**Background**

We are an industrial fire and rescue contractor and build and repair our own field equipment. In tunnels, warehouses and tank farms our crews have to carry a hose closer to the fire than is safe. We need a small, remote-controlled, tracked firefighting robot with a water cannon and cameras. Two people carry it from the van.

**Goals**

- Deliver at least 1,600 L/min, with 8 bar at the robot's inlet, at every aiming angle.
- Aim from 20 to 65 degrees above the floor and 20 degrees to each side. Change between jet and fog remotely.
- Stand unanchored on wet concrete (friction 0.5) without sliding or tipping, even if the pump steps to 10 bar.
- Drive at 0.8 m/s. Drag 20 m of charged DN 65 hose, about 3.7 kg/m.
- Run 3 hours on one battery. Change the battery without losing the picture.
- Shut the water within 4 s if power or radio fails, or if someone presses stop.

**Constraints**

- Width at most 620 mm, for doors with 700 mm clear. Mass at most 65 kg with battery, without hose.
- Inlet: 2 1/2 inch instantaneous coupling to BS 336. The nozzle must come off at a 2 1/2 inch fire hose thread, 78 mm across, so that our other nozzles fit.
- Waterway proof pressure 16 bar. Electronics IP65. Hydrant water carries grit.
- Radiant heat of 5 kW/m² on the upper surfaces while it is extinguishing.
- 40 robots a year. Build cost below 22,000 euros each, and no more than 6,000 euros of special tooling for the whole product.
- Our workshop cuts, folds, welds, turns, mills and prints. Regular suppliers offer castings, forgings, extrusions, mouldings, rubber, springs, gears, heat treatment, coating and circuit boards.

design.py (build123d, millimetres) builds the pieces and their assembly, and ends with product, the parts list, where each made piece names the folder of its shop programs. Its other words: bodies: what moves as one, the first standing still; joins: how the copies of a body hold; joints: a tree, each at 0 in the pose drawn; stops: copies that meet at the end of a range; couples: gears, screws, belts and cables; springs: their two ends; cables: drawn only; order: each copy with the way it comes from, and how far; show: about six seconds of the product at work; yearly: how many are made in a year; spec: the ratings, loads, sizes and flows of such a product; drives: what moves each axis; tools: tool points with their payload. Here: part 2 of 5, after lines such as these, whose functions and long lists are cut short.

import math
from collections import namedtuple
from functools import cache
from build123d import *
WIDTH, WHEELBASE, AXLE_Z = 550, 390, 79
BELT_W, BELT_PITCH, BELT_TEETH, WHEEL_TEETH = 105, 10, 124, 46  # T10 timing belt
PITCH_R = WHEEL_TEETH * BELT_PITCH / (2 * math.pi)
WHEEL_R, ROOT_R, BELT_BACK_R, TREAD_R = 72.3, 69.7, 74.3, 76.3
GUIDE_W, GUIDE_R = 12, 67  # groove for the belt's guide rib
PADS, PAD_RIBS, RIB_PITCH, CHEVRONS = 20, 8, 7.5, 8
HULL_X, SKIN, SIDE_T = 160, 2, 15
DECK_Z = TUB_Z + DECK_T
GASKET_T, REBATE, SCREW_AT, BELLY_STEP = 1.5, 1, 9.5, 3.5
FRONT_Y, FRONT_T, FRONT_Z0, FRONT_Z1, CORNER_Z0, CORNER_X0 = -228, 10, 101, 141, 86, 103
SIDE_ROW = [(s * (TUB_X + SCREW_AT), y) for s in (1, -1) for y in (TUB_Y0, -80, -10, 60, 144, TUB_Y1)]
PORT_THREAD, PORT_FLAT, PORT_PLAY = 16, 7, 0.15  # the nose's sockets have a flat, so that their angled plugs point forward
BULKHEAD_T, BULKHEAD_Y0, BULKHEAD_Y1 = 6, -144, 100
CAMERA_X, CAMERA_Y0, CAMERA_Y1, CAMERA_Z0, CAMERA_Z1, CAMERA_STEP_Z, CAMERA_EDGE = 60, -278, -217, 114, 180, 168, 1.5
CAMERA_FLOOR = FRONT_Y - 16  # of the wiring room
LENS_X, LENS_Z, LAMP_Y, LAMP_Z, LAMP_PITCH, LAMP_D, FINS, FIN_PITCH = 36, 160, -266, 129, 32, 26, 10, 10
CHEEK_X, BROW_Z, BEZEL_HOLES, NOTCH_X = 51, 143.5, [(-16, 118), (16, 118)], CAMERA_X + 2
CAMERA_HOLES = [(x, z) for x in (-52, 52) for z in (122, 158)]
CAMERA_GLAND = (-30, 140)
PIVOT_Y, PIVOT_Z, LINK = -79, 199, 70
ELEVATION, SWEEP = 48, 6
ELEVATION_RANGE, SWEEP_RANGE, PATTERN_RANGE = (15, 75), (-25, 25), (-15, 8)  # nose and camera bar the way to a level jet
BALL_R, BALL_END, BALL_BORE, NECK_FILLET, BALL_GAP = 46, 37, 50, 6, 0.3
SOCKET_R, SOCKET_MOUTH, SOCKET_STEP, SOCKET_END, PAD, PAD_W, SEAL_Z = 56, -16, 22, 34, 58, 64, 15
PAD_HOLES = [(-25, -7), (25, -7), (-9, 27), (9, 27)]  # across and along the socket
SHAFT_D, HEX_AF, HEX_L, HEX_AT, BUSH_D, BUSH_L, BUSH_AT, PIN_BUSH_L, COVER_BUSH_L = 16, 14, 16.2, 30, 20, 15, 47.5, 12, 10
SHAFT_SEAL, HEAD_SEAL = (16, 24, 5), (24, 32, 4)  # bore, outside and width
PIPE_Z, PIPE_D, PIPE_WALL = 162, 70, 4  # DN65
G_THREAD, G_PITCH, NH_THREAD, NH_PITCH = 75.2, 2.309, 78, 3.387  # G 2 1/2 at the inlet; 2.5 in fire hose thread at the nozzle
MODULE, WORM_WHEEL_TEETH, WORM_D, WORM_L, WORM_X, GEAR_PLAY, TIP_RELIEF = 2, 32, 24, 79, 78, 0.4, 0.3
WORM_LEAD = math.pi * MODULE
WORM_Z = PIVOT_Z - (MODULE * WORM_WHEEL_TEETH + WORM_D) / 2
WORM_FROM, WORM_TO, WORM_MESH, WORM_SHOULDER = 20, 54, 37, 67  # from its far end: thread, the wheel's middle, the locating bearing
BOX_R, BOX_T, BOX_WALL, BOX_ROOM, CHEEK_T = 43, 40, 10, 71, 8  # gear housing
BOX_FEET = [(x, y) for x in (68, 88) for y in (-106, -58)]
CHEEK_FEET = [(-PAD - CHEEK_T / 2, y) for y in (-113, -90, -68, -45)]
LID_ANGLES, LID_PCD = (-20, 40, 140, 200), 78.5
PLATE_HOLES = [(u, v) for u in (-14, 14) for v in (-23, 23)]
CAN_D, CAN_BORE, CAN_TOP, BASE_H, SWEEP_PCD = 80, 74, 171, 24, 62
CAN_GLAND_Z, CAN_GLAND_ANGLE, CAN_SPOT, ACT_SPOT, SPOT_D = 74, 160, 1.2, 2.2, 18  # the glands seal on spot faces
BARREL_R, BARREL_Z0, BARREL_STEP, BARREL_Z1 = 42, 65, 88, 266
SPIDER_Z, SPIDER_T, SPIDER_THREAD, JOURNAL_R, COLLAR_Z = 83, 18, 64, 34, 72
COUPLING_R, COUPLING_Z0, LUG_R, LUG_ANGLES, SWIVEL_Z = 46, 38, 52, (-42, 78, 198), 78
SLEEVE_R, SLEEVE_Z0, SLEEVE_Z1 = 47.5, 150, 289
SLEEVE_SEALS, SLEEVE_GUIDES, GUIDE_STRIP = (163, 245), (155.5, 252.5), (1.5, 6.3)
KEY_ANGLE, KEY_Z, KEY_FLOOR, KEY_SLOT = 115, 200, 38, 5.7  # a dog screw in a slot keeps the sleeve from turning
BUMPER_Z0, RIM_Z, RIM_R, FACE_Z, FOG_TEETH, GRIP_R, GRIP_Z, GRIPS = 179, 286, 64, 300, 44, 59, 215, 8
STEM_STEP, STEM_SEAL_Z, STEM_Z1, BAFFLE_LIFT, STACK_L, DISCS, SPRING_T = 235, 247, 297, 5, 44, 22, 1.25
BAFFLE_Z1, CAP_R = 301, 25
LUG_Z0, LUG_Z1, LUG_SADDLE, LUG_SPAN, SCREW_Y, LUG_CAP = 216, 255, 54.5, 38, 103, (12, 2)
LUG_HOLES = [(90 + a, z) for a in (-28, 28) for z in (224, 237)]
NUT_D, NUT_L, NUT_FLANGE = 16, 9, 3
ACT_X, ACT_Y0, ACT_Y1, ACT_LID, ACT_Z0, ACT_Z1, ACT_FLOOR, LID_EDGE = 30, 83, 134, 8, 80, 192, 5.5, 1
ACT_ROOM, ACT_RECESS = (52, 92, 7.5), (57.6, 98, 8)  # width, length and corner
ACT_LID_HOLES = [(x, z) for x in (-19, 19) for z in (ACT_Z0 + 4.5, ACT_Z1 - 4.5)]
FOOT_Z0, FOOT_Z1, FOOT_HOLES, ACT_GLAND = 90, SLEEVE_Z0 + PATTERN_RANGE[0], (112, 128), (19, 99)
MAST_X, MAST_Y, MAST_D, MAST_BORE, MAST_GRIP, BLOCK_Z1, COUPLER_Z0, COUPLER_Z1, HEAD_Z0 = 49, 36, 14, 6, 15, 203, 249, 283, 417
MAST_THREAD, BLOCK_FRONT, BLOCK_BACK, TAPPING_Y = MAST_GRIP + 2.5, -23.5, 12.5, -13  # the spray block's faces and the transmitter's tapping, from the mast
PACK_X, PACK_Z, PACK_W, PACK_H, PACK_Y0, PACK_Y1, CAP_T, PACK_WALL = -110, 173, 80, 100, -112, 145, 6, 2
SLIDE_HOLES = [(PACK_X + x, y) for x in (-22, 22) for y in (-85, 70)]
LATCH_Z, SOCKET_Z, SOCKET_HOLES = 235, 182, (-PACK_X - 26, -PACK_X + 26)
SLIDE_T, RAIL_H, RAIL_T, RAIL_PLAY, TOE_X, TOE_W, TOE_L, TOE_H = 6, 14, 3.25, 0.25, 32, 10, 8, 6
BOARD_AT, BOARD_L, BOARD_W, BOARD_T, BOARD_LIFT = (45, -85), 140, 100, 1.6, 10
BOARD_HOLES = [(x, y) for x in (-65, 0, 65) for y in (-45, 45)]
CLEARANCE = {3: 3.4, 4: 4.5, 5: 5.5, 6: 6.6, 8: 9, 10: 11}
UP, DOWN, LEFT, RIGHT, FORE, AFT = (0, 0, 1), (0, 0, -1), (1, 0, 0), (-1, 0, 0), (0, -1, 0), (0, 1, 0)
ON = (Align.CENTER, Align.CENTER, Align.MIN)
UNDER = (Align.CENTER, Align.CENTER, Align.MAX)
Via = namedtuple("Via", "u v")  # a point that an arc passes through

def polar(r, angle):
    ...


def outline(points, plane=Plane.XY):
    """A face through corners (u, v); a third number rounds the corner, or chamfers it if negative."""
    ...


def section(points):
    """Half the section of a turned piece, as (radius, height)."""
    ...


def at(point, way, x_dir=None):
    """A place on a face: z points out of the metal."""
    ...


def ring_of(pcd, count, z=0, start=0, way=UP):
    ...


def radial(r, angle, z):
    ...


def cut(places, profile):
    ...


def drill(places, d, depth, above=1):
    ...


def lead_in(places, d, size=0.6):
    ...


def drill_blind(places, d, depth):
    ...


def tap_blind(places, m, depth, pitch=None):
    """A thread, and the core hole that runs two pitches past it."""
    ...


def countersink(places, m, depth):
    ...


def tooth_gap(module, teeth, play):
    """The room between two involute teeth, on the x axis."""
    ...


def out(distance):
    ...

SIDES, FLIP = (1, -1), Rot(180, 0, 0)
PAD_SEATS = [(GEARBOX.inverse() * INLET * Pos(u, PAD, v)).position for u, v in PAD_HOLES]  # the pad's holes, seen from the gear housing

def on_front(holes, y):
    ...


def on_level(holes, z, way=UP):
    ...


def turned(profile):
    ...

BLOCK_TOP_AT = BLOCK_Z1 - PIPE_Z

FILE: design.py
def make_spray_block():
    """The transmitter has a tapping of its own, in which no water flows."""
    with BuildPart() as block:  # about the feed pipe's axis
        with BuildSketch(Plane.XZ.offset(-BLOCK_BACK)):
            add(outline([(28, -14), (MAST_X + 9.5, -14), (MAST_X + 9.5, 24, 8), (MAST_X + 12.5, 29, 2), (MAST_X + 12.5, BLOCK_TOP_AT), (MAST_X - 12.5, BLOCK_TOP_AT), (28, 28)]))
            Circle(PIPE_D / 2, mode=Mode.SUBTRACT)
        extrude(amount=BLOCK_BACK - BLOCK_FRONT)
        tap_blind([at((MAST_X, BLOCK_FRONT, 0), FORE)], 10, 9.5, 1)
        drill_blind([at((PIPE_D / 2 - 1, TAPPING_Y, 0), RIGHT)], 3, MAST_X - PIPE_D / 2 + 1)
        drill([Pos(MAST_X, 0, BLOCK_TOP_AT)], MAST_D, MAST_THREAD)
        drill_blind([Pos(MAST_X, 0, BLOCK_TOP_AT)], MAST_D - 1.5, BLOCK_TOP_AT + 3)
        drill_blind([at((PIPE_D / 2 - 1, 0, 0), RIGHT)], 8, MAST_X - PIPE_D / 2 + 1)
    return block.part


HEX_HOLE, HEX_LEAD, PIN_SEAT, SEAT_LEAD = 17.5, 2, 13.5, 1.5  # the broach's chips have room under the hexagon


def knuckle_profile():
    neck = math.degrees(math.asin(LINK / 2 / (BALL_R + NECK_FILLET)))
    (neck_r, neck_z), end_r = polar(BALL_R, neck), math.sqrt(BALL_R ** 2 - BALL_END ** 2)
    waist = (BALL_R + NECK_FILLET) * math.cos(math.radians(neck)) - NECK_FILLET
    return [(BALL_BORE / 2, -BALL_END), (end_r, -BALL_END), Via(BALL_R, 0), (neck_r, neck_z), Via(waist, LINK / 2), (neck_r, LINK - neck_z), Via(BALL_R, LINK), (end_r, LINK + BALL_END), (BALL_BORE / 2, LINK + BALL_END)]


def make_knuckle():
    with BuildPart() as knuckle:  # two balls in one piece
        revolve(section(knuckle_profile()), Axis.Z)
        with BuildSketch(Plane((HEX_AT, 0, 0), x_dir=AFT, z_dir=LEFT), Plane((0, HEX_AT, LINK), x_dir=UP, z_dir=AFT)):
            RegularPolygon(HEX_AF / 2, 6, major_radius=False)
        extrude(amount=BALL_R - HEX_AT, mode=Mode.SUBTRACT)
        for places, d, depth, lead in (([at((BALL_R, 0, 0), LEFT), at((0, BALL_R, LINK), AFT)], HEX_AF - 0.5, HEX_HOLE, HEX_LEAD),
                                       ([at((-BALL_R, 0, 0), RIGHT), at((0, -BALL_R, LINK), FORE)], 16, PIN_SEAT, SEAT_LEAD)):  # the shafts, and the pivot pins' bushes
            drill(places, d, depth)
            lead_in(places, d, lead)
    return knuckle.part


PIN_D, PIN_TIP, PIN_SHOULDER = 11.97, -24.5, -11.4  # f7 in its bush
THRUST_R, THRUST_AT = 7.5, BALL_R - PIN_SEAT + PIN_BUSH_L - PAD  # the pin's collar takes the jet's side thrust on the bush's face, and centres the ball in its socket


def pin_profile(stock=0):
    r = PIN_D / 2 + stock
    return [(0, PIN_TIP), (r, PIN_TIP, -0.8 - stock), (r, THRUST_AT), (THRUST_R, THRUST_AT), (THRUST_R, PIN_SHOULDER), (9, PIN_SHOULDER, -1), (9, -3), (7.9, -3), (7.9, 0), (11, 0), (11, 9, -0.8), (0, 9)]


def make_pivot_pin():
    with BuildPart() as pin:
        revolve(section(pin_profile()), Axis.Z)
        drill_blind([out(9)], 8, 7)
        with BuildSketch(Plane.XY.offset(9)):
            RegularPolygon(4, 6, major_radius=False)
        extrude(amount=-6, mode=Mode.SUBTRACT)
    return pin.part


JOURNAL_D, SHAFT_AF, CORNERS_D = SHAFT_D - 0.03, HEX_AF - 0.04, 15.7  # f7 in the bushes; the hexagon is ground, and slides greased into its ball
ELEVATION_SHAFT_L, WORM_KEY_X, WORM_KEY_L = 85, WORM_X + 3, 25
RING_BORE, RING_L, RING_AT, PULLER_L = 12, 4.5, 80.7, 12  # the encoder's ring on its step; each shaft is drawn out by an M6 thread
HEAD_D, HEAD_AT, SWEEP_SHAFT_L = HEAD_SEAL[0] - 0.03, BUSH_AT + BUSH_L + 0.3 - HEX_AT, PAD + BASE_H - 0.3 - HEX_AT  # the sweep shaft's head
GEAR_SHAFT, GEAR_SHAFT_L, GEAR_KEY = 12, 17, 4  # of the sweep motor


def shaft_profile(length, stock=0):
    r = JOURNAL_D / 2 + stock
    return [(0, 0), (CORNERS_D / 2, 0, -0.5), (CORNERS_D / 2, HEX_L), (r, HEX_L + 0.5), (r, length, -0.5 - stock), (0, length)]


def stepped_profile(stock=0):
    r = RING_BORE / 2 - 0.02
    return [*shaft_profile(RING_AT, stock)[:-1], (r, RING_AT), (r, ELEVATION_SHAFT_L, -0.4), (0, ELEVATION_SHAFT_L)]


def headed_profile(stock=0):
    r = HEAD_D / 2 + stock
    return [*shaft_profile(HEAD_AT, stock)[:4], (JOURNAL_D / 2 + stock, HEAD_AT), (r, HEAD_AT, -0.8 - stock), (r, SWEEP_SHAFT_L, -0.5 - stock), (0, SWEEP_SHAFT_L)]


def hexagon_shaft(profile):
    with BuildPart() as shaft:
        revolve(section(profile), Axis.Z)
        with BuildSketch():
            Circle(SHAFT_D)
            RegularPolygon(SHAFT_AF / 2, 6, major_radius=False, mode=Mode.SUBTRACT)
        extrude(amount=HEX_L, mode=Mode.SUBTRACT)
    return shaft.part


def make_elevation_shaft():
    with BuildPart() as shaft:
        add(hexagon_shaft(stepped_profile()))
        tap_blind([out(ELEVATION_SHAFT_L)], 6, PULLER_L)
        with BuildSketch(Plane((0, 5, WORM_KEY_X - HEX_AT), x_dir=UP, z_dir=AFT)):
            SlotOverall(WORM_KEY_L, 5)  # DIN 6885, 5 x 5
        extrude(amount=5, mode=Mode.SUBTRACT)
    return shaft.part


def make_sweep_shaft():
    """Its head lies captive between the bush and the drive, which four screws hold."""
    with BuildPart() as shaft:
        add(hexagon_shaft(headed_profile()))
        drill_blind([out(SWEEP_SHAFT_L)], GEAR_SHAFT, GEAR_SHAFT_L + 1.5)
        tap_blind([out(SWEEP_SHAFT_L - GEAR_SHAFT_L - 1.5)], 6, PULLER_L - 2)
        lead_in([out(SWEEP_SHAFT_L)], GEAR_SHAFT)
        with Locations((3.9, 0, SWEEP_SHAFT_L)):
            Box(7.8, GEAR_KEY, GEAR_SHAFT_L, align=UNDER, mode=Mode.SUBTRACT)  # DIN 6885, 4 x 4, P9
    return shaft.part


# ---- Elevation gear
BOX_OUTLINE = [(-BOX_R, DECK_Z - PIVOT_Z), (BOX_R, DECK_Z - PIVOT_Z), (BOX_R, 0), Via(0, BOX_R), (-BOX_R, 0)]
BOX_AXIS = (WORM_Z - PIVOT_Z, WORM_X - PAD)  # the worm's height and depth in the housing
LID_HOLES = [polar(LID_PCD / 2, a) for a in LID_ANGLES]
SEAL_FLOOR = BUSH_AT + BUSH_L - PAD + 0.1  # just beyond the bush, which is the housing's pilot
# The near bearing, a 6002, takes the worm's thrust both ways between shoulders and circlips; in the far one, a 6001, the worm slides.
NEAR_BEARING, FAR_BEARING, FAR_LEAD, END_CAP, WORM_ROOM = (32, 9), (27.98, 8), (28.2, 3), (22, 4), 29  # diameter and width; the far bearing is driven out from behind the end cap
BORE_CLIP, SHAFT_CLIP = (33.7, 1.3, 1.2), (14.3, 1.1, 1)  # DIN 472 and DIN 471: the groove's diameter and width, the ring's thickness
NEAR_SEAT, FAR_SEAT = BOX_R + WORM_MESH - WORM_SHOULDER, BOX_R + WORM_MESH  # depths from the motor's side, from which both are bored
MESH_L, MESH_W, MESH_H, MESH_Y = 46, 20, 20, -26  # the window between wheel and worm, whose round ends leave the wall blunt
NEAR_FACE, FAR_FACE = at((BOX_R, *BOX_AXIS), LEFT), at((-BOX_R, *BOX_AXIS), RIGHT)


def make_gear_housing():
    with BuildPart() as housing:
        extrude(outline(BOX_OUTLINE), BOX_T)
        drill([out(BOX_T)], BOX_ROOM, BOX_T - BOX_WALL)
        with BuildSketch(Plane.XY.offset(BOX_WALL)), Locations((0, MESH_Y)):
            SlotOverall(MESH_L, MESH_W)
        extrude(amount=MESH_H, mode=Mode.SUBTRACT)
        drill([out(BOX_WALL)], BUSH_D + 0.04, BOX_WALL)
        drill([out(BOX_WALL)], SHAFT_SEAL[1], BOX_WALL - SEAL_FLOOR)
        drill([NEAR_FACE], END_CAP[0], 2 * BOX_R)
        drill([NEAR_FACE], FAR_BEARING[0], FAR_SEAT)
        drill([NEAR_FACE], FAR_LEAD[0], FAR_SEAT - FAR_BEARING[1])
        drill([NEAR_FACE], WORM_ROOM, FAR_SEAT - FAR_BEARING[1] - FAR_LEAD[1])
        drill([NEAR_FACE], NEAR_BEARING[0], NEAR_SEAT)
        drill([NEAR_FACE * out(NEAR_BEARING[1] + BORE_CLIP[1] - NEAR_SEAT)], *BORE_CLIP[:2], above=0)
        for place, d in ((out(BOX_T), BOX_ROOM), (out(BOX_WALL), SHAFT_SEAL[1]), (FLIP, BUSH_D + 0.04), (NEAR_FACE, NEAR_BEARING[0]), (FAR_FACE, END_CAP[0])):
            lead_in([place], d)
        countersink([Pos(p.X, p.Y, BOX_WALL) for p in PAD_SEATS], 5, BOX_WALL)
        tap_blind(on_level(LID_HOLES, BOX_T), 3, 7)
        tap_blind([at((BOX_R, BOX_AXIS[0] + v, BOX_AXIS[1] + u), LEFT) for u, v in PLATE_HOLES], 4, 7.5)
        tap_blind([at((y - PIVOT_Y, DECK_Z - PIVOT_Z, x - PAD), FORE) for x, y in BOX_FEET], 5, 11.5)
    return housing.part


def make_monitor_cheek():
    with BuildPart() as cheek:
        extrude(outline(BOX_OUTLINE), CHEEK_T)
        drill([out(CHEEK_T)], 22.4, CHEEK_T)
        countersink([at((p.X, p.Y, 0), DOWN) for p in PAD_SEATS], 5, CHEEK_T)
        tap_blind([at((y - PIVOT_Y, DECK_Z - PIVOT_Z, CHEEK_T / 2), FORE) for x, y in CHEEK_FEET], 4, 11.5)
    return cheek.part


SPIGOT_Z, COVER_SEAL_Z, COVER_ENCODER_Z, SPIGOT_R = -3.8, 7, 12.2, BOX_ROOM / 2 - 0.03
GEAR_COVER = [(BUSH_D / 2, SPIGOT_Z, -0.5), (SPIGOT_R, SPIGOT_Z, -0.3), (SPIGOT_R, -3), (34.35, -3), (34.35, -1), (SPIGOT_R, -1), (SPIGOT_R, 0), (BOX_R, 0), (BOX_R, 5, -0.5), (21, 5),
              (21, COVER_ENCODER_Z + 5.5, -0.5), (18.05, COVER_ENCODER_Z + 5.5), (18.05, COVER_ENCODER_Z), (SHAFT_SEAL[1] / 2, COVER_ENCODER_Z, -0.5), (SHAFT_SEAL[1] / 2, COVER_SEAL_Z),
              (SHAFT_D / 2 + 0.5, COVER_SEAL_Z), (SHAFT_D / 2 + 0.5, SPIGOT_Z + COVER_BUSH_L), (BUSH_D / 2, SPIGOT_Z + COVER_BUSH_L)]
WHEEL_PITCH_R, HOB_R = MODULE * WORM_WHEEL_TEETH / 2, WORM_D / 2 + 1
THROAT_R, WHEEL_TIP_R = WHEEL_PITCH_R + MODULE, WHEEL_PITCH_R + 1.2 * MODULE
WORM_WHEEL = [(SHAFT_D / 2, -9.7, -0.5), (14, -9.7), (14, -8), (WHEEL_TIP_R, -8, -4), (WHEEL_TIP_R, -2.8), Via(THROAT_R, 0), (WHEEL_TIP_R, 2.8), (WHEEL_TIP_R, 8, -4), (15, 8), (15, 16, -0.5), (SHAFT_D / 2, 16, -0.5)]
WHEEL_SET = radial(15, 180, 12)
WORM_BORE, WORM_DRIVE_KEY = (8, 15), (3, 5.4, 12)  # the motor's shaft slides in it; keyway DIN 6885: width, reach and length
WORM_ROOT_R = WORM_D / 2 - 1.25 * MODULE
WORM_GROOVE = WORM_LEAD / 2 - 2.5 * MODULE * math.tan(math.radians(20))  # width at the root
MESH_OFFSET = (90 + ELEVATION) % (360 / WORM_WHEEL_TEETH)  # the lowest tooth stands this far forward
WORM_START = WORM_MESH - math.radians(MESH_OFFSET) * MODULE * WORM_WHEEL_TEETH / 2 - 4 * WORM_LEAD


WORM_SEATS = (11.98, 15.01)  # the far seat slides into its bearing as the worm is screwed through the wheel; the near one is pressed
CLIP_AT = WORM_SHOULDER + NEAR_BEARING[1]


def worm_blank(stock=0):
    (far, near), tip, neck, slide = (d / 2 + stock for d in WORM_SEATS), WORM_D / 2 + MODULE, 9.25, FAR_BEARING[1] + 1
    groove = [(near, CLIP_AT), (SHAFT_CLIP[0] / 2, CLIP_AT), (SHAFT_CLIP[0] / 2, CLIP_AT + SHAFT_CLIP[1]), (near, CLIP_AT + SHAFT_CLIP[1])]
    return [(0, 0), (far, 0, -1 - stock), (far, slide), (neck, slide), (neck, WORM_FROM, 0.8), (tip, WORM_FROM), (tip, WORM_TO), (neck, WORM_TO, 0.8), (neck, WORM_SHOULDER),
            (near, WORM_SHOULDER), *groove, (near, WORM_L, -0.4 - stock), (0, WORM_L)]


def make_gear_cover():
    with BuildPart() as cover:
        revolve(section(GEAR_COVER), Axis.Z)
        drill(on_level(LID_HOLES, 5), CLEARANCE[3], 5)
    return cover.part


def make_worm_wheel():
    """Throated: each tooth wraps the worm, and touches it along a line."""
    hob, lean = Axis((WHEEL_PITCH_R + HOB_R, 0, 0), AFT), math.degrees(math.atan(MODULE / 2 / WORM_ROOT_R))
    gap = Rot(-lean, 0, 0) * Solid.revolve(tooth_gap(MODULE, WORM_WHEEL_TEETH, GEAR_PLAY).rotate(hob, -55), 110, hob)
    with BuildPart() as wheel:
        revolve(section(WORM_WHEEL), Axis.Z)
        add([Rot(0, 0, 360 * (k + 0.5) / WORM_WHEEL_TEETH) * gap for k in range(WORM_WHEEL_TEETH)], mode=Mode.SUBTRACT)
        with Locations((5.15, 0, 0)):
            Box(10.3, 5, 40, mode=Mode.SUBTRACT)  # DIN 6885, 5 x 5
        drill([WHEEL_SET], 5, 8)
    return wheel.part


def make_worm():
    tip_r, flank = WORM_D / 2 + MODULE + 0.3, math.tan(math.radians(20))
    wide = WORM_GROOVE / 2 + (tip_r - WORM_ROOT_R) * flank
    gap = section([(WORM_ROOT_R, -WORM_GROOVE / 2), (tip_r, -wide), (tip_r, wide), (WORM_ROOT_R, WORM_GROOVE / 2)])
    turn = Solid.sweep(gap, Wire([Edge.make_helix(WORM_LEAD, WORM_LEAD, WORM_D / 2)]), is_frenet=True)
    with BuildPart() as worm:
        revolve(section(worm_blank()), Axis.Z)
        for k in range(8):
            add(out(WORM_START + k * WORM_LEAD) * turn, mode=Mode.SUBTRACT)
        drill_blind([out(WORM_L)], *WORM_BORE)
        wide, reach, length = WORM_DRIVE_KEY
        with Locations((reach / 2, 0, WORM_L)):
            Box(reach, wide, length, align=UNDER, mode=Mode.SUBTRACT)
    return worm.part


def make_motor_plate():
    with BuildPart() as plate:
        with BuildSketch():
            RectangleRounded(58, BOX_T - 2, 4)
        extrude(amount=6)
        drill([out(6)], 22.1, 6)
        countersink(ring_of(28, 4, 6, 45), 3, 6)
        drill(on_level([(v, u) for u, v in PLATE_HOLES], 6), CLEARANCE[4], 6)
    return plate.part


# ---- Sweep drive
DRIVE_PILOT, PILOT_FLOOR, HEAD_SEAL_Z = 40, BASE_H - 4, SEAL_FLOOR + 1.4
SWEEP_GEAR_D, SWEEP_GEAR_L = 70, 37  # the strain wave gear
SWEEP_BASE = [(BUSH_D / 2 + 0.02, 0, -0.5), (CAN_D / 2, 0, -0.5), (CAN_D / 2, 2), (CAN_BORE / 2 - 0.05, 2), (CAN_BORE / 2 - 0.05, 9), (35.4, 9), (35.4, 11.7), (CAN_BORE / 2 - 0.05, 11.7),
              (CAN_BORE / 2 - 0.05, BASE_H, -0.6), (DRIVE_PILOT / 2, BASE_H), (DRIVE_PILOT / 2, PILOT_FLOOR), (HEAD_SEAL[1] / 2, PILOT_FLOOR, -0.6), (HEAD_SEAL[1] / 2, HEAD_SEAL_Z),
              (13, HEAD_SEAL_Z), (13, SEAL_FLOOR - 0.3), (BUSH_D / 2 + 0.02, SEAL_FLOOR - 0.3)]
CAN_L, CAN_SCREWS = CAN_TOP - PAD - 2, (45, 135, 225, 315)
MOTOR_CAN = [(CAN_BORE / 2, 0, -0.6), (CAN_D / 2, 0), (CAN_D / 2, CAN_L - 4), (CAN_D / 2 - 0.6, CAN_L - 4), (CAN_D / 2 - 0.6, CAN_L - 3), (CAN_D / 2, CAN_L - 3), (CAN_D / 2, CAN_L, -1), (0, CAN_L), (0, CAN_L - 3),
             (CAN_BORE / 2 - 2, CAN_L - 3), (CAN_BORE / 2 - 2, BASE_H + SWEEP_GEAR_L + 4), (CAN_BORE / 2, BASE_H + SWEEP_GEAR_L + 2)]


def make_sweep_base():
    with BuildPart() as base:
        revolve(section(SWEEP_BASE), Axis.Z)
        countersink([Pos(u, -v, BASE_H) for u, v in PAD_HOLES], 5, BASE_H)
        tap_blind(ring_of(SWEEP_PCD, 4, BASE_H), 4, 9.5)
        tap_blind([radial(CAN_BORE / 2, a, 5.5) for a in CAN_SCREWS], 3, 6)
    return base.part


def make_motor_can():
    with BuildPart() as can:
        revolve(section(MOTOR_CAN), Axis.Z)
        drill([radial(CAN_D / 2, a, 3.5) for a in CAN_SCREWS], CLEARANCE[3], 4)
        drill([radial(CAN_D / 2, CAN_GLAND_ANGLE, CAN_GLAND_Z)], 12, 7)
        drill([radial(CAN_D / 2, CAN_GLAND_ANGLE, CAN_GLAND_Z)], SPOT_D, CAN_SPOT)
    return can.part


# ---- Nozzle
SPIDER_Z1, WATER_R, SLEEVE_BORE_R = SPIDER_Z + SPIDER_T, 27, BARREL_R + 0.3
# The coupling draws the spider's collar onto the gasket, and so carries the water's thrust on a full ring; the swivel screws only stop the nozzle turning.
NOZZLE_COUPLING = [(NH_THREAD / 2, COUPLING_Z0), (COUPLING_R, COUPLING_Z0, -1), (COUPLING_R, 58), (LUG_R, 58), (LUG_R, BARREL_STEP - 2), (COUPLING_R, BARREL_STEP - 2), (COUPLING_R, BARREL_STEP - 0.2, -1),
                   (JOURNAL_R + 0.05, BARREL_STEP - 0.2, -0.5), (JOURNAL_R + 0.05, COLLAR_Z), ((NH_THREAD - NH_PITCH) / 2, COLLAR_Z), ((NH_THREAD - NH_PITCH) / 2, 68), (39.5, 68), (39.5, 60), (NH_THREAD / 2, 60)]
SPIDER = [(6, SPIDER_Z), (WATER_R, SPIDER_Z), (WATER_R, COLLAR_Z), (30.5, BARREL_Z0), (37, BARREL_Z0, -0.5), (37, COLLAR_Z), (JOURNAL_R, COLLAR_Z), (JOURNAL_R, BARREL_STEP), (30.9, BARREL_STEP),
          (30.9, BARREL_STEP + 2.5), (SPIDER_THREAD / 2, BARREL_STEP + 2.5), (SPIDER_THREAD / 2, SPIDER_Z1, -1), (6, SPIDER_Z1)]
BARREL = [(SPIDER_THREAD / 2, BARREL_STEP), (BARREL_R, BARREL_STEP, -0.5), (BARREL_R, BARREL_Z1, -1.5), (35, BARREL_Z1), (WATER_R, BARREL_Z1 - 27), (WATER_R, SPIDER_Z1 + 3),
          (32.3, SPIDER_Z1 + 3), (32.3, SPIDER_Z1), (SPIDER_THREAD / 2, SPIDER_Z1)]
STEM_THREAD, STEM_R, GUIDE_PIN_R = SPIDER_T - 3, 9, 6.98
STEM = [(0, SPIDER_Z), (6, SPIDER_Z, -1.2), (6, SPIDER_Z + STEM_THREAD), (4.7, SPIDER_Z + STEM_THREAD), (4.7, SPIDER_Z1), (STEM_R, SPIDER_Z1), (STEM_R, STEM_STEP), (GUIDE_PIN_R, STEM_STEP),
        (GUIDE_PIN_R, STEM_SEAL_Z - 1.35), (5.4, STEM_SEAL_Z - 1.35), (5.4, STEM_SEAL_Z + 1.35), (GUIDE_PIN_R, STEM_SEAL_Z + 1.35), (GUIDE_PIN_R, STEM_Z1, -0.5), (0, STEM_Z1)]
# An automatic nozzle: disc springs (920 N fitted, 1,620 N at the stop) hold the baffle's cone 0.5 off the barrel's lip up to 2.6 bar. As it lifts, the flow eases the pressure on the cone,
# whose effective area falls from 3,540 to 2,600 square millimetres. With 8 bar at the inlet, waterway and strainer leave 5.8: it lifts 4.5, and 900 square millimetres pass 1,800 litres
# a minute with a recoil of 1,010 N. The gap is then twice the strainer's slots, so that full flow flushes the nozzle.
STACK_Z = STEM_Z1 - STACK_L
BAFFLE = [(7.02, STEM_STEP, -0.5), (12, STEM_STEP, -1), (12, 246), (26, 260.6), (37.5, 268.2), (37.5, 270), (34, 273), (34, 286.5), (27.5, BAFFLE_Z1 - 1), (26.5, BAFFLE_Z1), (CAP_R + 0.2, BAFFLE_Z1),
          (CAP_R + 0.2, STEM_Z1 - BAFFLE_LIFT), (14.5, STEM_Z1 - BAFFLE_LIFT, -0.5), (14.5, STACK_Z), (7.02, STACK_Z)]
BAFFLE_CAP = [(4.2, STEM_Z1), (CAP_R, STEM_Z1, -0.5), (CAP_R, BAFFLE_Z1, -0.3), (10, BAFFLE_Z1), (10, BAFFLE_Z1 + 2, -0.5), (7, BAFFLE_Z1 + 2), (7, BAFFLE_Z1), (4.2, BAFFLE_Z1)]
# The sleeve runs on two PTFE strips, which also keep grit from its O-rings. Drawn back, it leaves the bumper's teeth standing in the sheet of water.
SLEEVE_GROOVES = sorted([(z, 44.45, 1.9) for z in SLEEVE_SEALS] + [(z, BARREL_R + GUIDE_STRIP[0] + 0.03, GUIDE_STRIP[1] / 2 + 0.1) for z in SLEEVE_GUIDES], reverse=True)
SLEEVE = [(SLEEVE_BORE_R, SLEEVE_Z0, -0.8), (SLEEVE_R, SLEEVE_Z0, -1), (SLEEVE_R, SLEEVE_Z1), (SLEEVE_R - 0.8, SLEEVE_Z1), (SLEEVE_BORE_R, SLEEVE_Z1 - 3.5),
          *[p for z, r, half in SLEEVE_GROOVES for p in ((SLEEVE_BORE_R, z + half), (r, z + half), (r, z - half), (SLEEVE_BORE_R, z - half))]]
KEY_ENDS = [KEY_Z + travel + math.copysign(0.5, travel) for travel in PATTERN_RANGE]


def make_nozzle_coupling():
    with BuildPart() as nut:
        revolve(section(NOZZLE_COUPLING), Axis.Z)
        with BuildSketch(Plane.XY.offset(58)) as keep:  # three rocker lugs
            Circle(COUPLING_R + 0.2)
            with Locations(*[Rot(0, 0, a) * Pos(LUG_R / 2 + 2, 0) for a in LUG_ANGLES]):
                Rectangle(LUG_R, 14)
            fillet(keep.vertices().filter_by(lambda v: math.hypot(v.X, v.Y) < LUG_R and abs(v.Y) > 1), 5.5)
            with BuildSketch(mode=Mode.PRIVATE) as blank:
                Circle(LUG_R + 1)
            add(blank.sketch - keep.sketch_local, mode=Mode.REPLACE)
        extrude(amount=BARREL_STEP - 60, mode=Mode.SUBTRACT)
        drill([radial(LUG_R, a, SWIVEL_Z) for a in LUG_ANGLES], 6, 19)
    return nut.part


def make_barrel():
    with BuildPart() as barrel:
        revolve(section(BARREL), Axis.Z)
        tap_blind([radial(BARREL_R, 90, z) for z in FOOT_HOLES], 6, 10)
        with BuildSketch(Plane((*polar(KEY_FLOOR, KEY_ANGLE), sum(KEY_ENDS) / 2), x_dir=UP, z_dir=(*polar(1, KEY_ANGLE), 0))):
            SlotCenterToCenter(KEY_ENDS[1] - KEY_ENDS[0], KEY_SLOT)
        extrude(amount=BARREL_R - KEY_FLOOR + 1, mode=Mode.SUBTRACT)
    return barrel.part

def make_spider():
    with BuildPart() as spider:
        revolve(section(SPIDER), Axis.Z)
        with BuildSketch(Plane.XY.offset(SPIDER_Z)) as windows:
            Circle(WATER_R - 0.5)
            Circle(10, mode=Mode.SUBTRACT)
            with PolarLocations(15, 3):
                Rectangle(30, 5, mode=Mode.SUBTRACT)
            fillet(windows.vertices(), 3.5)
        extrude(amount=SPIDER_T, mode=Mode.SUBTRACT)
    return spider.part


def make_stem():
    with BuildPart() as stem:
        revolve(section(STEM), Axis.Z)
        tap_blind([out(STEM_Z1)], 8, 18)
    return stem.part


def make_baffle():
    return turned(BAFFLE)


def make_baffle_cap():
    return turned(BAFFLE_CAP)


def make_pattern_sleeve():
    with BuildPart() as sleeve:
        revolve(section(SLEEVE), Axis.Z)
        drill([radial(SLEEVE_R, a, z) for a, z in LUG_HOLES], 4, 7)
        drill([radial(SLEEVE_R, KEY_ANGLE, KEY_Z)], 8, 7)
    return sleeve.part


def sector(r0, r1, a0, a1, z):
    return outline([polar(r0, a0), polar(r1, a0), Via(*polar(r1, (a0 + a1) / 2)), polar(r1, a1), polar(r0, a1)], Plane.XY.offset(z))


def make_bumper():
    bore = SLEEVE_R + 0.05
    tooth = [(bore + 0.8, SLEEVE_Z1 - 1), (RIM_R - 1.5, SLEEVE_Z1 - 1), (RIM_R - 1.5, FACE_Z - 0.6), (RIM_R - 4, FACE_Z), (bore + 0.8, FACE_Z - 3)]
    with BuildPart() as bumper:
        revolve(section([(bore, BUMPER_Z0), (53, BUMPER_Z0, 2.5), (55, RIM_Z), (RIM_R, RIM_Z, 1), (RIM_R, FACE_Z - 1.5, 0.8), (RIM_R - 2, FACE_Z - 1.5), (RIM_R - 2.3, FACE_Z - 3.5), (bore, SLEEVE_Z1)]), Axis.Z)
        for k in range(GRIPS):
            a = 360 * (k + 0.5) / GRIPS
            if abs(a - 90) > LUG_SPAN:
                loft([sector(50, GRIP_R - 1.5, a - 11, a + 11, GRIP_Z), sector(50, GRIP_R + 1, a - 13, a + 13, RIM_Z + 1)], ruled=True)
        blade = Solid.extrude(outline(tooth, Plane.XZ.offset(-1.9)), (0, -3.8, 0))
        add([Rot(0, 0, 360 * k / FOG_TEETH) * blade for k in range(FOG_TEETH)])
        extrude(sector(30, RIM_R, 89 - LUG_SPAN, 91 + LUG_SPAN, BUMPER_Z0), LUG_Z1 + 1 - BUMPER_Z0, mode=Mode.SUBTRACT)  # the lug stands here
    return bumper.part


NUT_MOUTH, NUT_SET = at((0, SCREW_Y, LUG_Z0), DOWN), at((13, SCREW_Y, LUG_Z0 + NUT_L / 2), LEFT)


def make_sleeve_lug():
    foot = math.sqrt(LUG_SADDLE ** 2 - 36)
    points = [polar(SLEEVE_R, 90 + LUG_SPAN), Via(0, SLEEVE_R), polar(SLEEVE_R, 90 - LUG_SPAN), polar(LUG_SADDLE, 90 - LUG_SPAN), Via(*polar(LUG_SADDLE, 65)), (6, foot), (6, SCREW_Y - 11.5),
              Via(0, SCREW_Y + 13), (-13, SCREW_Y), (-26, 93, 3), (-26, 84, 3), (-6, 70), (-6, foot), Via(*polar(LUG_SADDLE, 115)), polar(LUG_SADDLE, 90 + LUG_SPAN)]
    with BuildPart() as lug:
        with BuildSketch(Plane.XY.offset(LUG_Z0)) as shape:
            add(outline(points))
            fillet(shape.vertices().filter_by(lambda v: round(abs(v.X), 2) in (6, 13)), 5.5)
        extrude(amount=LUG_Z1 - LUG_CAP[1] - LUG_Z0)
        with Locations((0, SCREW_Y, LUG_Z1)):
            Cylinder(*LUG_CAP, align=UNDER)
        chamfer(lug.edges().group_by(Axis.Z)[-1], 0.8)
        countersink([radial(LUG_SADDLE, a, z) * Rot(0, 0, 45) for a, z in LUG_HOLES], 4, 8)
        drill([NUT_MOUTH], NUT_D, NUT_L + 0.5)
        lead_in([NUT_MOUTH], NUT_D)
        drill_blind([NUT_MOUTH], 11, 34.5)
        drill([NUT_SET], 5, 7)
    return lug.part


def make_actuator_foot():
    seat = math.sqrt(BARREL_R ** 2 - 20 ** 2)
    with BuildPart() as foot:
        extrude(outline([(-20, seat), Via(0, BARREL_R), (20, seat), (25, seat + 6, 3), (25, ACT_Y0, -1), (-25, ACT_Y0, -1), (-25, seat + 6, 3)], Plane.XY.offset(FOOT_Z0)), FOOT_Z1 - FOOT_Z0)
        drill([at((0, ACT_Y0, z), AFT) for z in FOOT_HOLES], CLEARANCE[6], ACT_Y0 - 40)
    return foot.part


def actuator_plane(y):
    return Plane((0, y, (ACT_Z0 + ACT_Z1) / 2), x_dir=LEFT, z_dir=AFT)


def actuator_slab(y, t, size=(2 * ACT_X, ACT_Z1 - ACT_Z0, 7)):
    with BuildPart() as slab:
        with BuildSketch(actuator_plane(y)):
            RectangleRounded(*size)
        extrude(amount=t)
    return slab.part


def make_actuator_housing():
    with BuildPart() as housing:
        add(actuator_slab(ACT_Y0, ACT_Y1 - ACT_Y0))
        add(actuator_slab(ACT_Y0 + ACT_FLOOR, ACT_Y1 - ACT_Y0, ACT_ROOM), mode=Mode.SUBTRACT)
        chamfer(housing.edges().group_by(Axis.Y)[0], 3)
        countersink([at((0, ACT_Y0 + ACT_FLOOR, z), AFT) for z in FOOT_HOLES], 6, ACT_FLOOR)
        tap_blind([at((x, ACT_Y1, z), AFT) for x, z in ACT_LID_HOLES], 3, 9)
        drill([Pos(0, SCREW_Y, ACT_Z1)], 28.2, 11)
        tap_blind([Pos(x, SCREW_Y, ACT_Z1) for x in (-19, 19)], 3, 6)
        drill([at((*ACT_GLAND, ACT_Z0), DOWN)], 12, 14)
        drill([at((*ACT_GLAND, ACT_Z0), DOWN)], SPOT_D, ACT_SPOT)
    return housing.part


def make_actuator_gasket():
    return actuator_slab(ACT_Y1 - (GASKET_T - REBATE) / 2, GASKET_T, [size - 0.4 for size in ACT_RECESS])


def make_actuator_lid():
    with BuildPart() as lid:
        add(actuator_slab(ACT_Y1, ACT_LID))
        chamfer(lid.edges().group_by(Axis.Y)[-1], LID_EDGE)
        add(actuator_slab(ACT_Y1, REBATE, ACT_RECESS), mode=Mode.SUBTRACT)
        countersink([at((x, ACT_Y1 + ACT_LID, z), AFT) for x, z in ACT_LID_HOLES], 3, ACT_LID)
    return lid.part


# ---- Spray mast, with M14 x 1.5 at each end of its tubes
def mast_profile(length):
    return [(MAST_BORE / 2, 0), (MAST_D / 2, 0, -1), (MAST_D / 2, length, -1), (MAST_BORE / 2, length)]


RISER_L, MAST_L = COUPLER_Z0 - BLOCK_Z1 + 2 * MAST_GRIP, HEAD_Z0 - COUPLER_Z1 + 2 * MAST_GRIP
# Six jets strike the inside of the bell, and the head's collar turns them 45 degrees down onto the covers, 26 litres a minute at 5 bar.
COLLAR_R, COLLAR_TOP, LIP_UP, SPRAY_GAP, STUD_Z, STUD_L = 15, 7, 2, 3.6, 27, 10  # the gap is measured along the mast
JETS, JET_D, JET_Z = 6, 2.5, 19
SPRAY_HEAD = [(0, 0), (10, 0, -1), (10, COLLAR_TOP - 1), (COLLAR_R, COLLAR_TOP - 1), (COLLAR_R, COLLAR_TOP), (10, COLLAR_TOP + COLLAR_R - 10), (10, STUD_Z), (3.1, STUD_Z), (3.1, STUD_Z + 2),
              (4, STUD_Z + 2), (4, STUD_Z + STUD_L, -0.8), (0, STUD_Z + STUD_L)]
DEFLECTOR = [(COLLAR_R + SPRAY_GAP - LIP_UP, COLLAR_TOP + LIP_UP), (17.3, COLLAR_TOP + LIP_UP), (18, 10), (18, 26), (10, 33), (9, 33), (9, 46, -1), (0, 46), (0, STUD_Z), (13, STUD_Z),
             (13, COLLAR_TOP + COLLAR_R + SPRAY_GAP - 13)]


def make_mast_riser():
    return turned(mast_profile(RISER_L))


def make_mast():
    return turned(mast_profile(MAST_L))


def make_spray_head():
    with BuildPart() as head:
        revolve(section(SPRAY_HEAD), Axis.Z)
        tap_blind([FLIP], MAST_D, MAST_THREAD, 1.5)
        drill([radial(10, 360 * k / JETS, JET_Z) for k in range(JETS)], JET_D, 5.5)
    return head.part


def make_spray_deflector():
    with BuildPart() as bell:
        revolve(section(DEFLECTOR), Axis.Z)
        tap_blind([out(STUD_Z) * FLIP], 8, STUD_L + 2)
    return bell.part


# ---- Camera module
LENSES, LAMPS = [(-LENS_X, LENS_Z), (LENS_X, LENS_Z)], [(k * LAMP_PITCH, LAMP_Z) for k in (-1, 0, 1)]
LENS_FLOOR = 10.3  # each camera's collar squeezes a rubber washer on it
CAMERA_ROOM, CAMERA_RIM = (92, 38, 7.5), 4  # width, height and corner of the wiring room; the gasket's rebate round it
WINDOW_Z, LAMP_L = -7.2, 17  # the hood squeezes a rubber washer between the window and the camera's face
LENS_HOOD = [(13.05, -8), (15, -8, -0.7), (15, -2), (14.2, -2), (14.2, 0), (18, 0), (18, 5, -0.5), (16.5, 5), (10, -3), (10, WINDOW_Z + 2), (13.05, WINDOW_Z + 2)]


def wiring_room(grown, y):
    width, height, corner = CAMERA_ROOM
    with BuildSketch(Plane.XZ.offset(-y)) as room, Locations((0, CAMERA_GLAND[1])):
        RectangleRounded(width + 2 * grown, height + 2 * grown, corner + grown)
    return room.sketch


def make_camera_housing():
    with BuildPart() as housing:
        with BuildSketch(Plane.XZ.offset(-CAMERA_Y0)), Locations((0, (CAMERA_Z0 + CAMERA_Z1) / 2)):
            RectangleRounded(2 * CAMERA_X, CAMERA_Z1 - CAMERA_Z0, 3)
        extrude(amount=CAMERA_Y0 - CAMERA_Y1)
        chamfer(housing.edges().group_by(Axis.Y)[0], CAMERA_EDGE)
        with Locations((0, CAMERA_Y1, CAMERA_STEP_Z)):
            Box(200, 2 * (CAMERA_Y1 - FRONT_Y), 100, align=UNDER, mode=Mode.SUBTRACT)
        extrude(outline([(-CHEEK_X, 90), (CHEEK_X, 90), (CHEEK_X, BROW_Z, 5.5), (-CHEEK_X, BROW_Z, 5.5)], Plane.XZ.offset(-CAMERA_Y0)), CAMERA_Y0 - LAMP_Y, mode=Mode.SUBTRACT)
        extrude(wiring_room(0, FRONT_Y), FRONT_Y - CAMERA_FLOOR, FORE, mode=Mode.SUBTRACT)
        extrude(wiring_room(CAMERA_RIM, FRONT_Y), REBATE, FORE, mode=Mode.SUBTRACT)
        with Locations((0, CAMERA_Y0, CAMERA_Z1)), GridLocations(FIN_PITCH, 0, FINS, 1):
            Box(3, 200, 5, mode=Mode.SUBTRACT)
        drill(on_front(LENSES, CAMERA_Y0), 30, LENS_FLOOR)
        drill(on_front(LENSES, CAMERA_Y0), 24.2, 41)
        drill(on_front(LAMPS, LAMP_Y), LAMP_D + 0.1, LAMP_L)
        tap_blind(on_front(BEZEL_HOLES, LAMP_Y), 3, 7.5)
        drill(on_front(LAMPS, LAMP_Y), 10, 25)
        tap_blind([at((x, FRONT_Y, z), AFT) for x, z in CAMERA_HOLES], 4, 7.5)
    return housing.part


def make_lamp_bezel():
    x, top = CHEEK_X - 0.5, BROW_Z - 0.5
    with BuildPart() as bezel:
        extrude(outline([(-x, CAMERA_Z0, 1), (x, CAMERA_Z0, 1), (x, top, 5.5), (-x, top, 5.5)], Plane.XZ.offset(-LAMP_Y)), SKIN)
        drill(on_front(LAMPS, LAMP_Y - SKIN), LAMP_D - 3, SKIN)
        drill(on_front(BEZEL_HOLES, LAMP_Y - SKIN), CLEARANCE[3], SKIN)
    return bezel.part


def make_camera_gasket():
    with BuildPart() as gasket:
        extrude(wiring_room(CAMERA_RIM - 0.2, FRONT_Y - REBATE / 2), GASKET_T / 2, FORE, both=True)
        extrude(wiring_room(0.2, FRONT_Y), GASKET_T, FORE, both=True, mode=Mode.SUBTRACT)
    return gasket.part


def make_lens_hood():
    return turned(LENS_HOOD)


# ---- Battery and electronics
PACK_L = PACK_Y1 - PACK_Y0
CELL_D, CELL_L, CELL_PITCH, CELL_ROWS, CELL_COLUMNS = 21, 70, 21.5, 4, 11
CELLS_W, CELLS_H, CELLS_L = CELL_L + 2, CELL_ROWS * CELL_PITCH + 2, math.ceil(CELL_COLUMNS * CELL_PITCH + 1)  # the block, with holders and wrap
END_GAP, END_PAD_T, COLLAR_T, COLLAR_AT, LEAD_WINDOW = (PACK_L - 2 * CAP_T - CELLS_L) / 2, 5, 12, 80, (36, 20)  # it lies in foam on all sides


def make_battery_case():
    with BuildPart() as case:
        with BuildSketch():
            RectangleRounded(PACK_W, PACK_H, 3)
            RectangleRounded(PACK_W - 2 * PACK_WALL, PACK_H - 2 * PACK_WALL, 1, mode=Mode.SUBTRACT)
        extrude(amount=PACK_L - 2 * CAP_T)
    return case.part


def make_cell_pad():
    with BuildPart() as pad:
        with BuildSketch():
            RectangleRounded(CELLS_W, CELLS_H, 3)
            with Locations((0, SOCKET_Z - PACK_Z)):
                RectangleRounded(*LEAD_WINDOW, 3, mode=Mode.SUBTRACT)
        extrude(amount=END_PAD_T / 2, both=True)
    return pad.part


def make_cell_collar():
    """The case squeezes it by a third."""
    sides = list(zip((CELLS_W, CELLS_H), (PACK_W - 2 * PACK_WALL, PACK_H - 2 * PACK_WALL)))
    with BuildPart() as collar:
        with BuildSketch():
            RectangleRounded(*[room + (room - block) / 4 for block, room in sides], 3)
            RectangleRounded(*[block - (room - block) / 4 for block, room in sides], 1, mode=Mode.SUBTRACT)
        extrude(amount=COLLAR_T / 2, both=True)
    return collar.part


def battery_cap():
    """Two tongues are glued into the case, above and below the cells."""
    with BuildPart() as cap:
        with BuildSketch():
            RectangleRounded(PACK_W, PACK_H, 3)
        extrude(amount=CAP_T)
        with BuildSketch():
            RectangleRounded(PACK_W - 2 * PACK_WALL - 0.3, PACK_H - 2 * PACK_WALL - 0.3, 1.5)
            Rectangle(PACK_W, PACK_H - 2 * PACK_WALL - 4.3, mode=Mode.SUBTRACT)
        extrude(amount=-12)
    return cap.part


def make_battery_front_cap():
    with BuildPart() as cap:
        add(battery_cap())
        chamfer(cap.edges().group_by(Axis.Z)[-1], 2)
        toe = [(-PACK_H / 2, 0), (-PACK_H / 2, CAP_T + TOE_L, -2), (TOE_H - PACK_H / 2, CAP_T + TOE_L, -2.5), (TOE_H - PACK_H / 2, 0)]
        for s in SIDES:  # they go under the slide's hooks
            extrude(outline(toe, Plane.YZ.offset(s * TOE_X)), TOE_W / 2, both=True)
        with Locations((0, SOCKET_Z - PACK_Z, 0)):
            Box(30.2, 14.2, 2 * CAP_T, mode=Mode.SUBTRACT)
    return cap.part


def make_battery_rear_cap():
    reach = PACK_Y1 - BULKHEAD_Y1 - BULKHEAD_T
    with BuildPart() as cap:
        add(battery_cap())
        grip = Plane((0, -16, 0), x_dir=LEFT, z_dir=FORE)
        extrude(outline([(-39, CAP_T), (-39, 42, 14), (39, 42, 14), (39, CAP_T), (32, CAP_T), (32, 32, 7), (-32, 32, 7), (-32, CAP_T)], grip), 8, both=True)
        extrude(outline([(-12, PACK_H / 2 - 2), (12, PACK_H / 2 - 2), (9, LATCH_Z - PACK_Z + 8, 6), (-9, LATCH_Z - PACK_Z + 8, 6)]), CAP_T)
        with Locations((0, LATCH_Z - PACK_Z, CAP_T)):
            Cylinder(7.5, reach, align=UNDER)
        drill([Pos(0, LATCH_Z - PACK_Z, CAP_T)], CLEARANCE[6], reach)
    return cap.part


def make_battery_slide():
    """Flared rails and a ramp lead the pack to its socket; two hooks hold its nose down."""
    inner, floor, tail = PACK_W / 2 + RAIL_PLAY, DECK_Z + SLIDE_T, BULKHEAD_Y1 - 0.5
    outer, nose, lip = inner + RAIL_T, PACK_Y0 - TOE_L - 4, floor + TOE_H + 0.3
    hook = [(nose, DECK_Z), (PACK_Y0, DECK_Z), (PACK_Y0, floor), (nose + 3.5, floor), (nose + 3.5, lip), (PACK_Y0 - 0.5, lip, -1), (PACK_Y0 - 0.5, lip + 4), (nose, lip + 4)]
    with BuildPart() as slide:
        extrude(outline([(PACK_Y0, DECK_Z), (tail, DECK_Z), (tail, floor - 2), (tail - 10, floor), (PACK_Y0, floor)], Plane.YZ.offset(PACK_X)), outer, both=True)
        for s in SIDES:
            rail = [(inner, nose), (outer, nose), (outer, tail), (outer - 1.2, tail), (inner, tail - 25)]
            extrude(outline([(PACK_X + s * x, y) for x, y in rail], Plane.XY.offset(DECK_Z)), SLIDE_T + RAIL_H)
            extrude(outline(hook, Plane.YZ.offset(PACK_X + s * (TOE_X - TOE_W / 2 - 2))), s * (inner - TOE_X + TOE_W / 2 + 2))
        with BuildSketch(Plane.XY.offset(DECK_Z)), Locations((PACK_X, -8)):
            RectangleRounded(24, 170, 10)
        extrude(amount=SLIDE_T, mode=Mode.SUBTRACT)
        drill(on_level([(x, y) for x, y in SIDE_ROW if x < 0 and nose < y < tail], DECK_Z, DOWN), 11, 3.3)  # room for the deck's screws
        countersink(on_level(SLIDE_HOLES, floor), 4, SLIDE_T)
    return slide.part


def make_controller_board():
    with BuildPart() as board:
        Box(BOARD_L, BOARD_W, BOARD_T, align=ON)
        drill(on_level(BOARD_HOLES, BOARD_T), 3.2, BOARD_T)
    return board.part


# ---- Bought: screws, bearings and seals
CAP, BUTTON, SUNK, GRUB = "ISO4762", "ISO7380", "ISO10642", "ISO4026"
CAP_HEAD = {3: (5.5, 2.5), 4: (7, 3), 5: (8.5, 4), 6: (10, 5), 8: (13, 6), 10: (16, 8)}  # diameter, key
BUTTON_HEAD = {3: (5.7, 2), 4: (7.6, 2.5), 5: (9.5, 3), 6: (10.5, 4), 8: (14, 5), 10: (17.5, 6)}
BEARINGS = {"6001": (12, 17.1, 28, 8), "6002": (15, 20.4, 32, 9), "6003": (17, 22.8, 35, 10), "6004": (20, 27, 42, 12), "6814": (70, 76.5, 90, 10)}  # bore, inner ring, outside, width


@cache
def make_screw(standard, m, length):
    r, (dome, key) = m / 2, BUTTON_HEAD[m]
    head, top, key = {CAP: ([(r, 0), (CAP_HEAD[m][0] / 2, 0), (CAP_HEAD[m][0] / 2, m, -0.1 * m)], m, CAP_HEAD[m][1]),
                      BUTTON: ([(r, 0), (dome / 2, 0), (dome / 2, 0.08 * m), Via(0.38 * dome, 0.36 * m), (0.2 * dome, 0.55 * m)], 0.55 * m, key),
                      SUNK: ([(r, -0.62 * m), (1.12 * m, 0)], 0, key), GRUB: ([(r, 0)], 0, m / 2)}[standard]
    with BuildPart() as screw:
        revolve(section([(0, -length), (r, -length, -0.12 * m), *head, (0, top)]), Axis.Z)
        with BuildSketch(Plane.XY.offset(top)):
            RegularPolygon(key / 2, 6, major_radius=False)
        extrude(amount=-0.45 * m, mode=Mode.SUBTRACT)
    return screw.part


def make_dog_screw(m, length, dog):
    with BuildPart() as screw:  # ISO 4028
        revolve(section([(0, -length), (dog / 2, -length, -0.3), (dog / 2, m / 2 - length), (m / 2, m / 2 - length, -0.12 * m), (m / 2, 0), (0, 0)]), Axis.Z)
        with BuildSketch():
            RegularPolygon(m / 4, 6, major_radius=False)
        extrude(amount=-0.45 * m, mode=Mode.SUBTRACT)
    return screw.part


def make_towing_point_screw():
    with BuildPart() as screw:
        revolve(section([(0, -12), (5, -12, -1.2), (5, 0), (9, 0), (9, 2.5, 0.8), (0, 2.5)]), Axis.Z)
        with BuildSketch(Plane.XY.offset(2.5)):
            RegularPolygon(2, 6, major_radius=False)
        extrude(amount=-3, mode=Mode.SUBTRACT)
    return screw.part


def make_ring(bore, d, height):
    return turned([(bore / 2, 0), (d / 2, 0), (d / 2, height), (bore / 2, height)])


def make_inner_ring(size):
    bore, ring, _, width = BEARINGS[size]
    return make_ring(bore, ring, width)


def make_outer_ring(size):
    _, ring, d, width = BEARINGS[size]
    race = (d - (ring - BEARINGS[size][0])) / 2
    return turned([(ring / 2 + 0.05, 0.3), (race, 0.3), (race, 0), (d / 2, 0), (d / 2, width), (race, width), (race, width - 0.3), (ring / 2 + 0.05, width - 0.3)])


def make_o_ring(bore, cord):
    with BuildPart() as ring:
        Torus((bore + cord) / 2, cord / 2)
    return ring.part


def make_lip_seal():
    return turned([(44.3, 0), (45, 1), (45, 9), (44.3, 10), (42.2, 10), (42.2, 2.8), (38, 2.8), (38.6, 8.8), (37.3, 9.5), (35, 7.2), (37.05, 2.8), (37.2, 0)])


def make_shaft_seal(bore, d, width):
    """It is open towards +z."""
    lip, rim = bore / 2, d / 2
    return turned([(rim, 0, -0.3), (rim, width, -0.3), (rim - 1, width), (rim - 1, 1.2), (lip + 1.6, 1.2), (lip + 1.8, width - 0.8), (lip + 0.8, width - 0.5), (lip, width - 1.3), (lip + 0.6, 1.2), (lip + 0.6, 0)])


def make_guide_strip():
    """Cut to length, and laid in its groove with a gap between the ends."""
    (thick, wide), bore = GUIDE_STRIP, BARREL_R + 0.03
    with BuildPart() as strip:
        revolve(section([(bore, -wide / 2), (bore + thick, -wide / 2), (bore + thick, wide / 2), (bore, wide / 2)]), Axis.Z, 356)
    return strip.part


def make_baffle_spring():
    """The discs and their two washers, as fitted."""
    washer, inner, outer = 1.5, 7.1, 14
    pair = 2 * (STACK_L - 2 * washer) / DISCS
    cone = pair / 2 - SPRING_T
    with BuildPart() as stack:
        add(make_ring(2 * inner, 2 * outer, STACK_L))
        for k in range(DISCS // 2 + 1):
            z = washer + k * pair
            cut([out(z)], [(inner - 0.1, -cone * (k > 0)), (outer - 0.5, 0), (inner - 0.1, cone * (k < DISCS // 2))])
            if k < DISCS // 2:
                cut([out(z + pair / 2)], [(outer + 0.1, -cone), (outer + 0.1, cone), (inner + 0.5, 0)])
    return stack.part


def make_circlip(d, thick, wide, lug):
    """Sprung into a groove of diameter d; wide and lug are negative in a bore."""
    r, gap = d / 2, d / 5
    with BuildPart() as ring:
        with BuildSketch():
            Circle(max(r, r + wide))
            Circle(min(r, r + wide), mode=Mode.SUBTRACT)
            with Locations((0, -r - lug / 2 + 0.3 * (wide < 0) + 0.6)):
                RectangleRounded(gap + 2 * abs(lug), abs(lug), 1)
            Circle(r, mode=Mode.SUBTRACT if wide > 0 else Mode.INTERSECT)
            Rectangle(gap, d, align=(Align.CENTER, Align.MAX), mode=Mode.SUBTRACT)
        extrude(amount=thick)
    return ring.part


def make_end_cap():
    r, wide = END_CAP[0] / 2, END_CAP[1]
    return turned([(0, -1.2), (r - 1.5, -1.2), (r - 1.5, -wide), (r, -wide, -0.4), (r, 0, -0.3), (0, 0)])


def make_clinch_nut(m, shank, body):
    return turned([(m / 2, -0.9), (shank / 2, -0.9), (shank / 2, 0), (body / 2, 0), (body / 2, 2), (m / 2, 2)])


def make_board_spacer():
    with BuildPart() as spacer:
        with BuildSketch():
            RegularPolygon(2.75, 6, major_radius=False)
        extrude(amount=BOARD_LIFT)
        Cylinder(1.5, 6, align=UNDER)
        drill([out(BOARD_LIFT)], 3, 6)
    return spacer.part


def make_key(length):
    with BuildPart() as key:
        with BuildSketch():
            SlotOverall(length, 5)
        extrude(amount=5)
    return key.part


def with_hexagon(profile, across, z0, z1):
    """A turned fitting with spanner flats from z0 to z1."""
    with BuildPart() as fitting:
        revolve(section(profile), Axis.Z)
        with BuildSketch(Plane.XY.offset(z0)):
            RegularPolygon(across / 2, 6, major_radius=False)
            Circle(across / 2 - 2, mode=Mode.SUBTRACT)
        extrude(amount=z1 - z0)
    return fitting.part


GLAND_BORE, GLAND_L, SPIRAL_Z, SPIRAL_R, SPIRAL_ANGLE = 6.6, 22, 16, 32, 75
LONG_THREAD = 15  # on the spiral gland, so that it lines the whole of its hole


def gland_foot(thread_l=8):
    return [(GLAND_BORE / 2, -thread_l), (6, -thread_l), (6, 5.5), (8.35, 5.5), (8.35, SPIRAL_Z)]


def make_gland():
    return with_hexagon([*gland_foot(), Via(7.7, 19.3), (6, GLAND_L), (GLAND_BORE / 2, GLAND_L)], 15, 0, 3.5)


PORT_TOP, PORT_TAIL, PLUG_REACH, STRAIGHT_L, ARM_Z, ARM_L = 10, 12, 8, 35, 19, 36  # IEC 61076-2


def make_port_socket():
    """It is screwed up into the deck; the O-ring in its flange is drawn with it"""
    floor = PORT_TOP - PLUG_REACH
    return with_hexagon([(0, -PORT_TAIL), (7, -PORT_TAIL), (7, -4), (8, -4), (8, PORT_TOP, -0.5), (6, PORT_TOP, -0.5), (6, floor), (0, floor)], 19, -4, 0)


def make_nose_socket():
    with BuildPart() as receptacle:
        add(make_port_socket())
        with Locations((0, PORT_FLAT + 2, 0)):
            Box(PORT_THREAD, 4, PORT_TOP, align=ON, mode=Mode.SUBTRACT)
    return receptacle.part


def make_lock_nut():
    with BuildPart() as nut:
        with BuildSketch():
            RegularPolygon(9.5, 6, major_radius=False)
            Circle(PORT_THREAD / 2, mode=Mode.SUBTRACT)
        extrude(amount=2.8)
    return nut.part


PLUG_RING = [(0, -PLUG_REACH), (6, -PLUG_REACH, -0.6), (6, 0.3), (7.5, 0.3), (7.5, 8, -0.5), (6.5, 8)]


def make_straight_plug():
    """Moulded on its lead; the screw ring is drawn with it"""
    return turned([*PLUG_RING, (6.5, 22), (4, STRAIGHT_L), (0, STRAIGHT_L)])


def make_angled_plug():
    with BuildPart() as plug:
        revolve(section([*PLUG_RING, (6.5, ARM_Z + 6.5, 2), (0, ARM_Z + 6.5)]), Axis.Z)
        add(at((0, 0, ARM_Z), FORE) * turned([(0, 0), (5.5, 0), (5.5, 22), (4.2, ARM_L), (0, ARM_L)]))
    return plug.part


def on_spiral(angle):
    return Pos(SPIRAL_R, 0, SPIRAL_Z) * Rot(0, angle, 0) * Pos(-SPIRAL_R, 0, 0)


def make_spiral_gland():
    """Its guard bends with the cable."""
    bend = Axis((SPIRAL_R, 0, SPIRAL_Z), AFT)
    with BuildPart() as gland:
        add(with_hexagon([*gland_foot(LONG_THREAD), (GLAND_BORE / 2, SPIRAL_Z)], 15, 0, 3.5))
        for start, sweep, r in [(0, SPIRAL_ANGLE, 4.4)] + [(a, 6, 7.2 - a / 36) for a in range(4, SPIRAL_ANGLE - 6, 12)]:
            with BuildSketch(Plane(on_spiral(start))):
                Circle(r)
                Circle(GLAND_BORE / 2, mode=Mode.SUBTRACT)
            revolve(axis=bend, revolution_arc=sweep)
    return gland.part


# ---- Bought: tracks and their drives
def on_belt(s):
    """The place at s along the belt's pitch line, from the top of a wheel: x along the belt, y outward."""
    half = BELT_TEETH * BELT_PITCH / 2
    lap, s = divmod(s, half)
    turn = -math.degrees(max(s - WHEELBASE, 0) / PITCH_R)
    return Rot(0, 0, 180 * lap) * Pos(min(s, WHEELBASE) - WHEELBASE / 2, 0) * Rot(0, 0, turn)


def make_track_belt():
    land, tip = WHEEL_R + 0.1, ROOT_R + 0.1
    tooth = [(-2.65, land), (-1.74, tip), (1.74, tip), (2.65, land)]
    with BuildPart() as belt:
        with BuildSketch():
            SlotCenterToCenter(WHEELBASE, 2 * BELT_BACK_R)
            add(outline([tuple((on_belt(k * BELT_PITCH) * Pos(u, v)).position)[:2] for k in range(BELT_TEETH) for u, v in tooth]), mode=Mode.SUBTRACT)
        extrude(amount=BELT_W)
        with BuildSketch(Plane.XY.offset((BELT_W - GUIDE_W) / 2 + 1)):
            SlotCenterToCenter(WHEELBASE, 2 * BELT_BACK_R - 1)
            SlotCenterToCenter(WHEELBASE, 2 * GUIDE_R + 1.6, mode=Mode.SUBTRACT)
        extrude(amount=GUIDE_W - 2)
    return belt.part


def make_track_tread():
    def edge(u, straight):
        return [(u, 0), (u, BELT_W)] if straight else [(u + 1.7 * (-1) ** k, BELT_W * k / (2 * CHEVRONS)) for k in range(2 * CHEVRONS + 1)]

    groove, top = 1.1, Plane((0, AXLE_Z, 0), x_dir=LEFT, z_dir=FORE)
    ribs = [Solid.extrude(outline(edge(groove - RIB_PITCH / 2, k == 0) + edge(RIB_PITCH / 2 - groove, k == PAD_RIBS - 1)[::-1], top), (0, TREAD_R - AXLE_Z - 1, 0)) for k in range(PAD_RIBS)]
    with BuildPart() as tread:
        with BuildSketch():
            SlotCenterToCenter(WHEELBASE, 2 * TREAD_R)
            SlotCenterToCenter(WHEELBASE, 2 * BELT_BACK_R, mode=Mode.SUBTRACT)
        extrude(amount=BELT_W)
        add([on_belt(pad * BELT_TEETH * BELT_PITCH / PADS + (k + 0.5) * RIB_PITCH) * rib for pad in range(PADS) for k, rib in enumerate(ribs)], clean=False)
    return tread.part
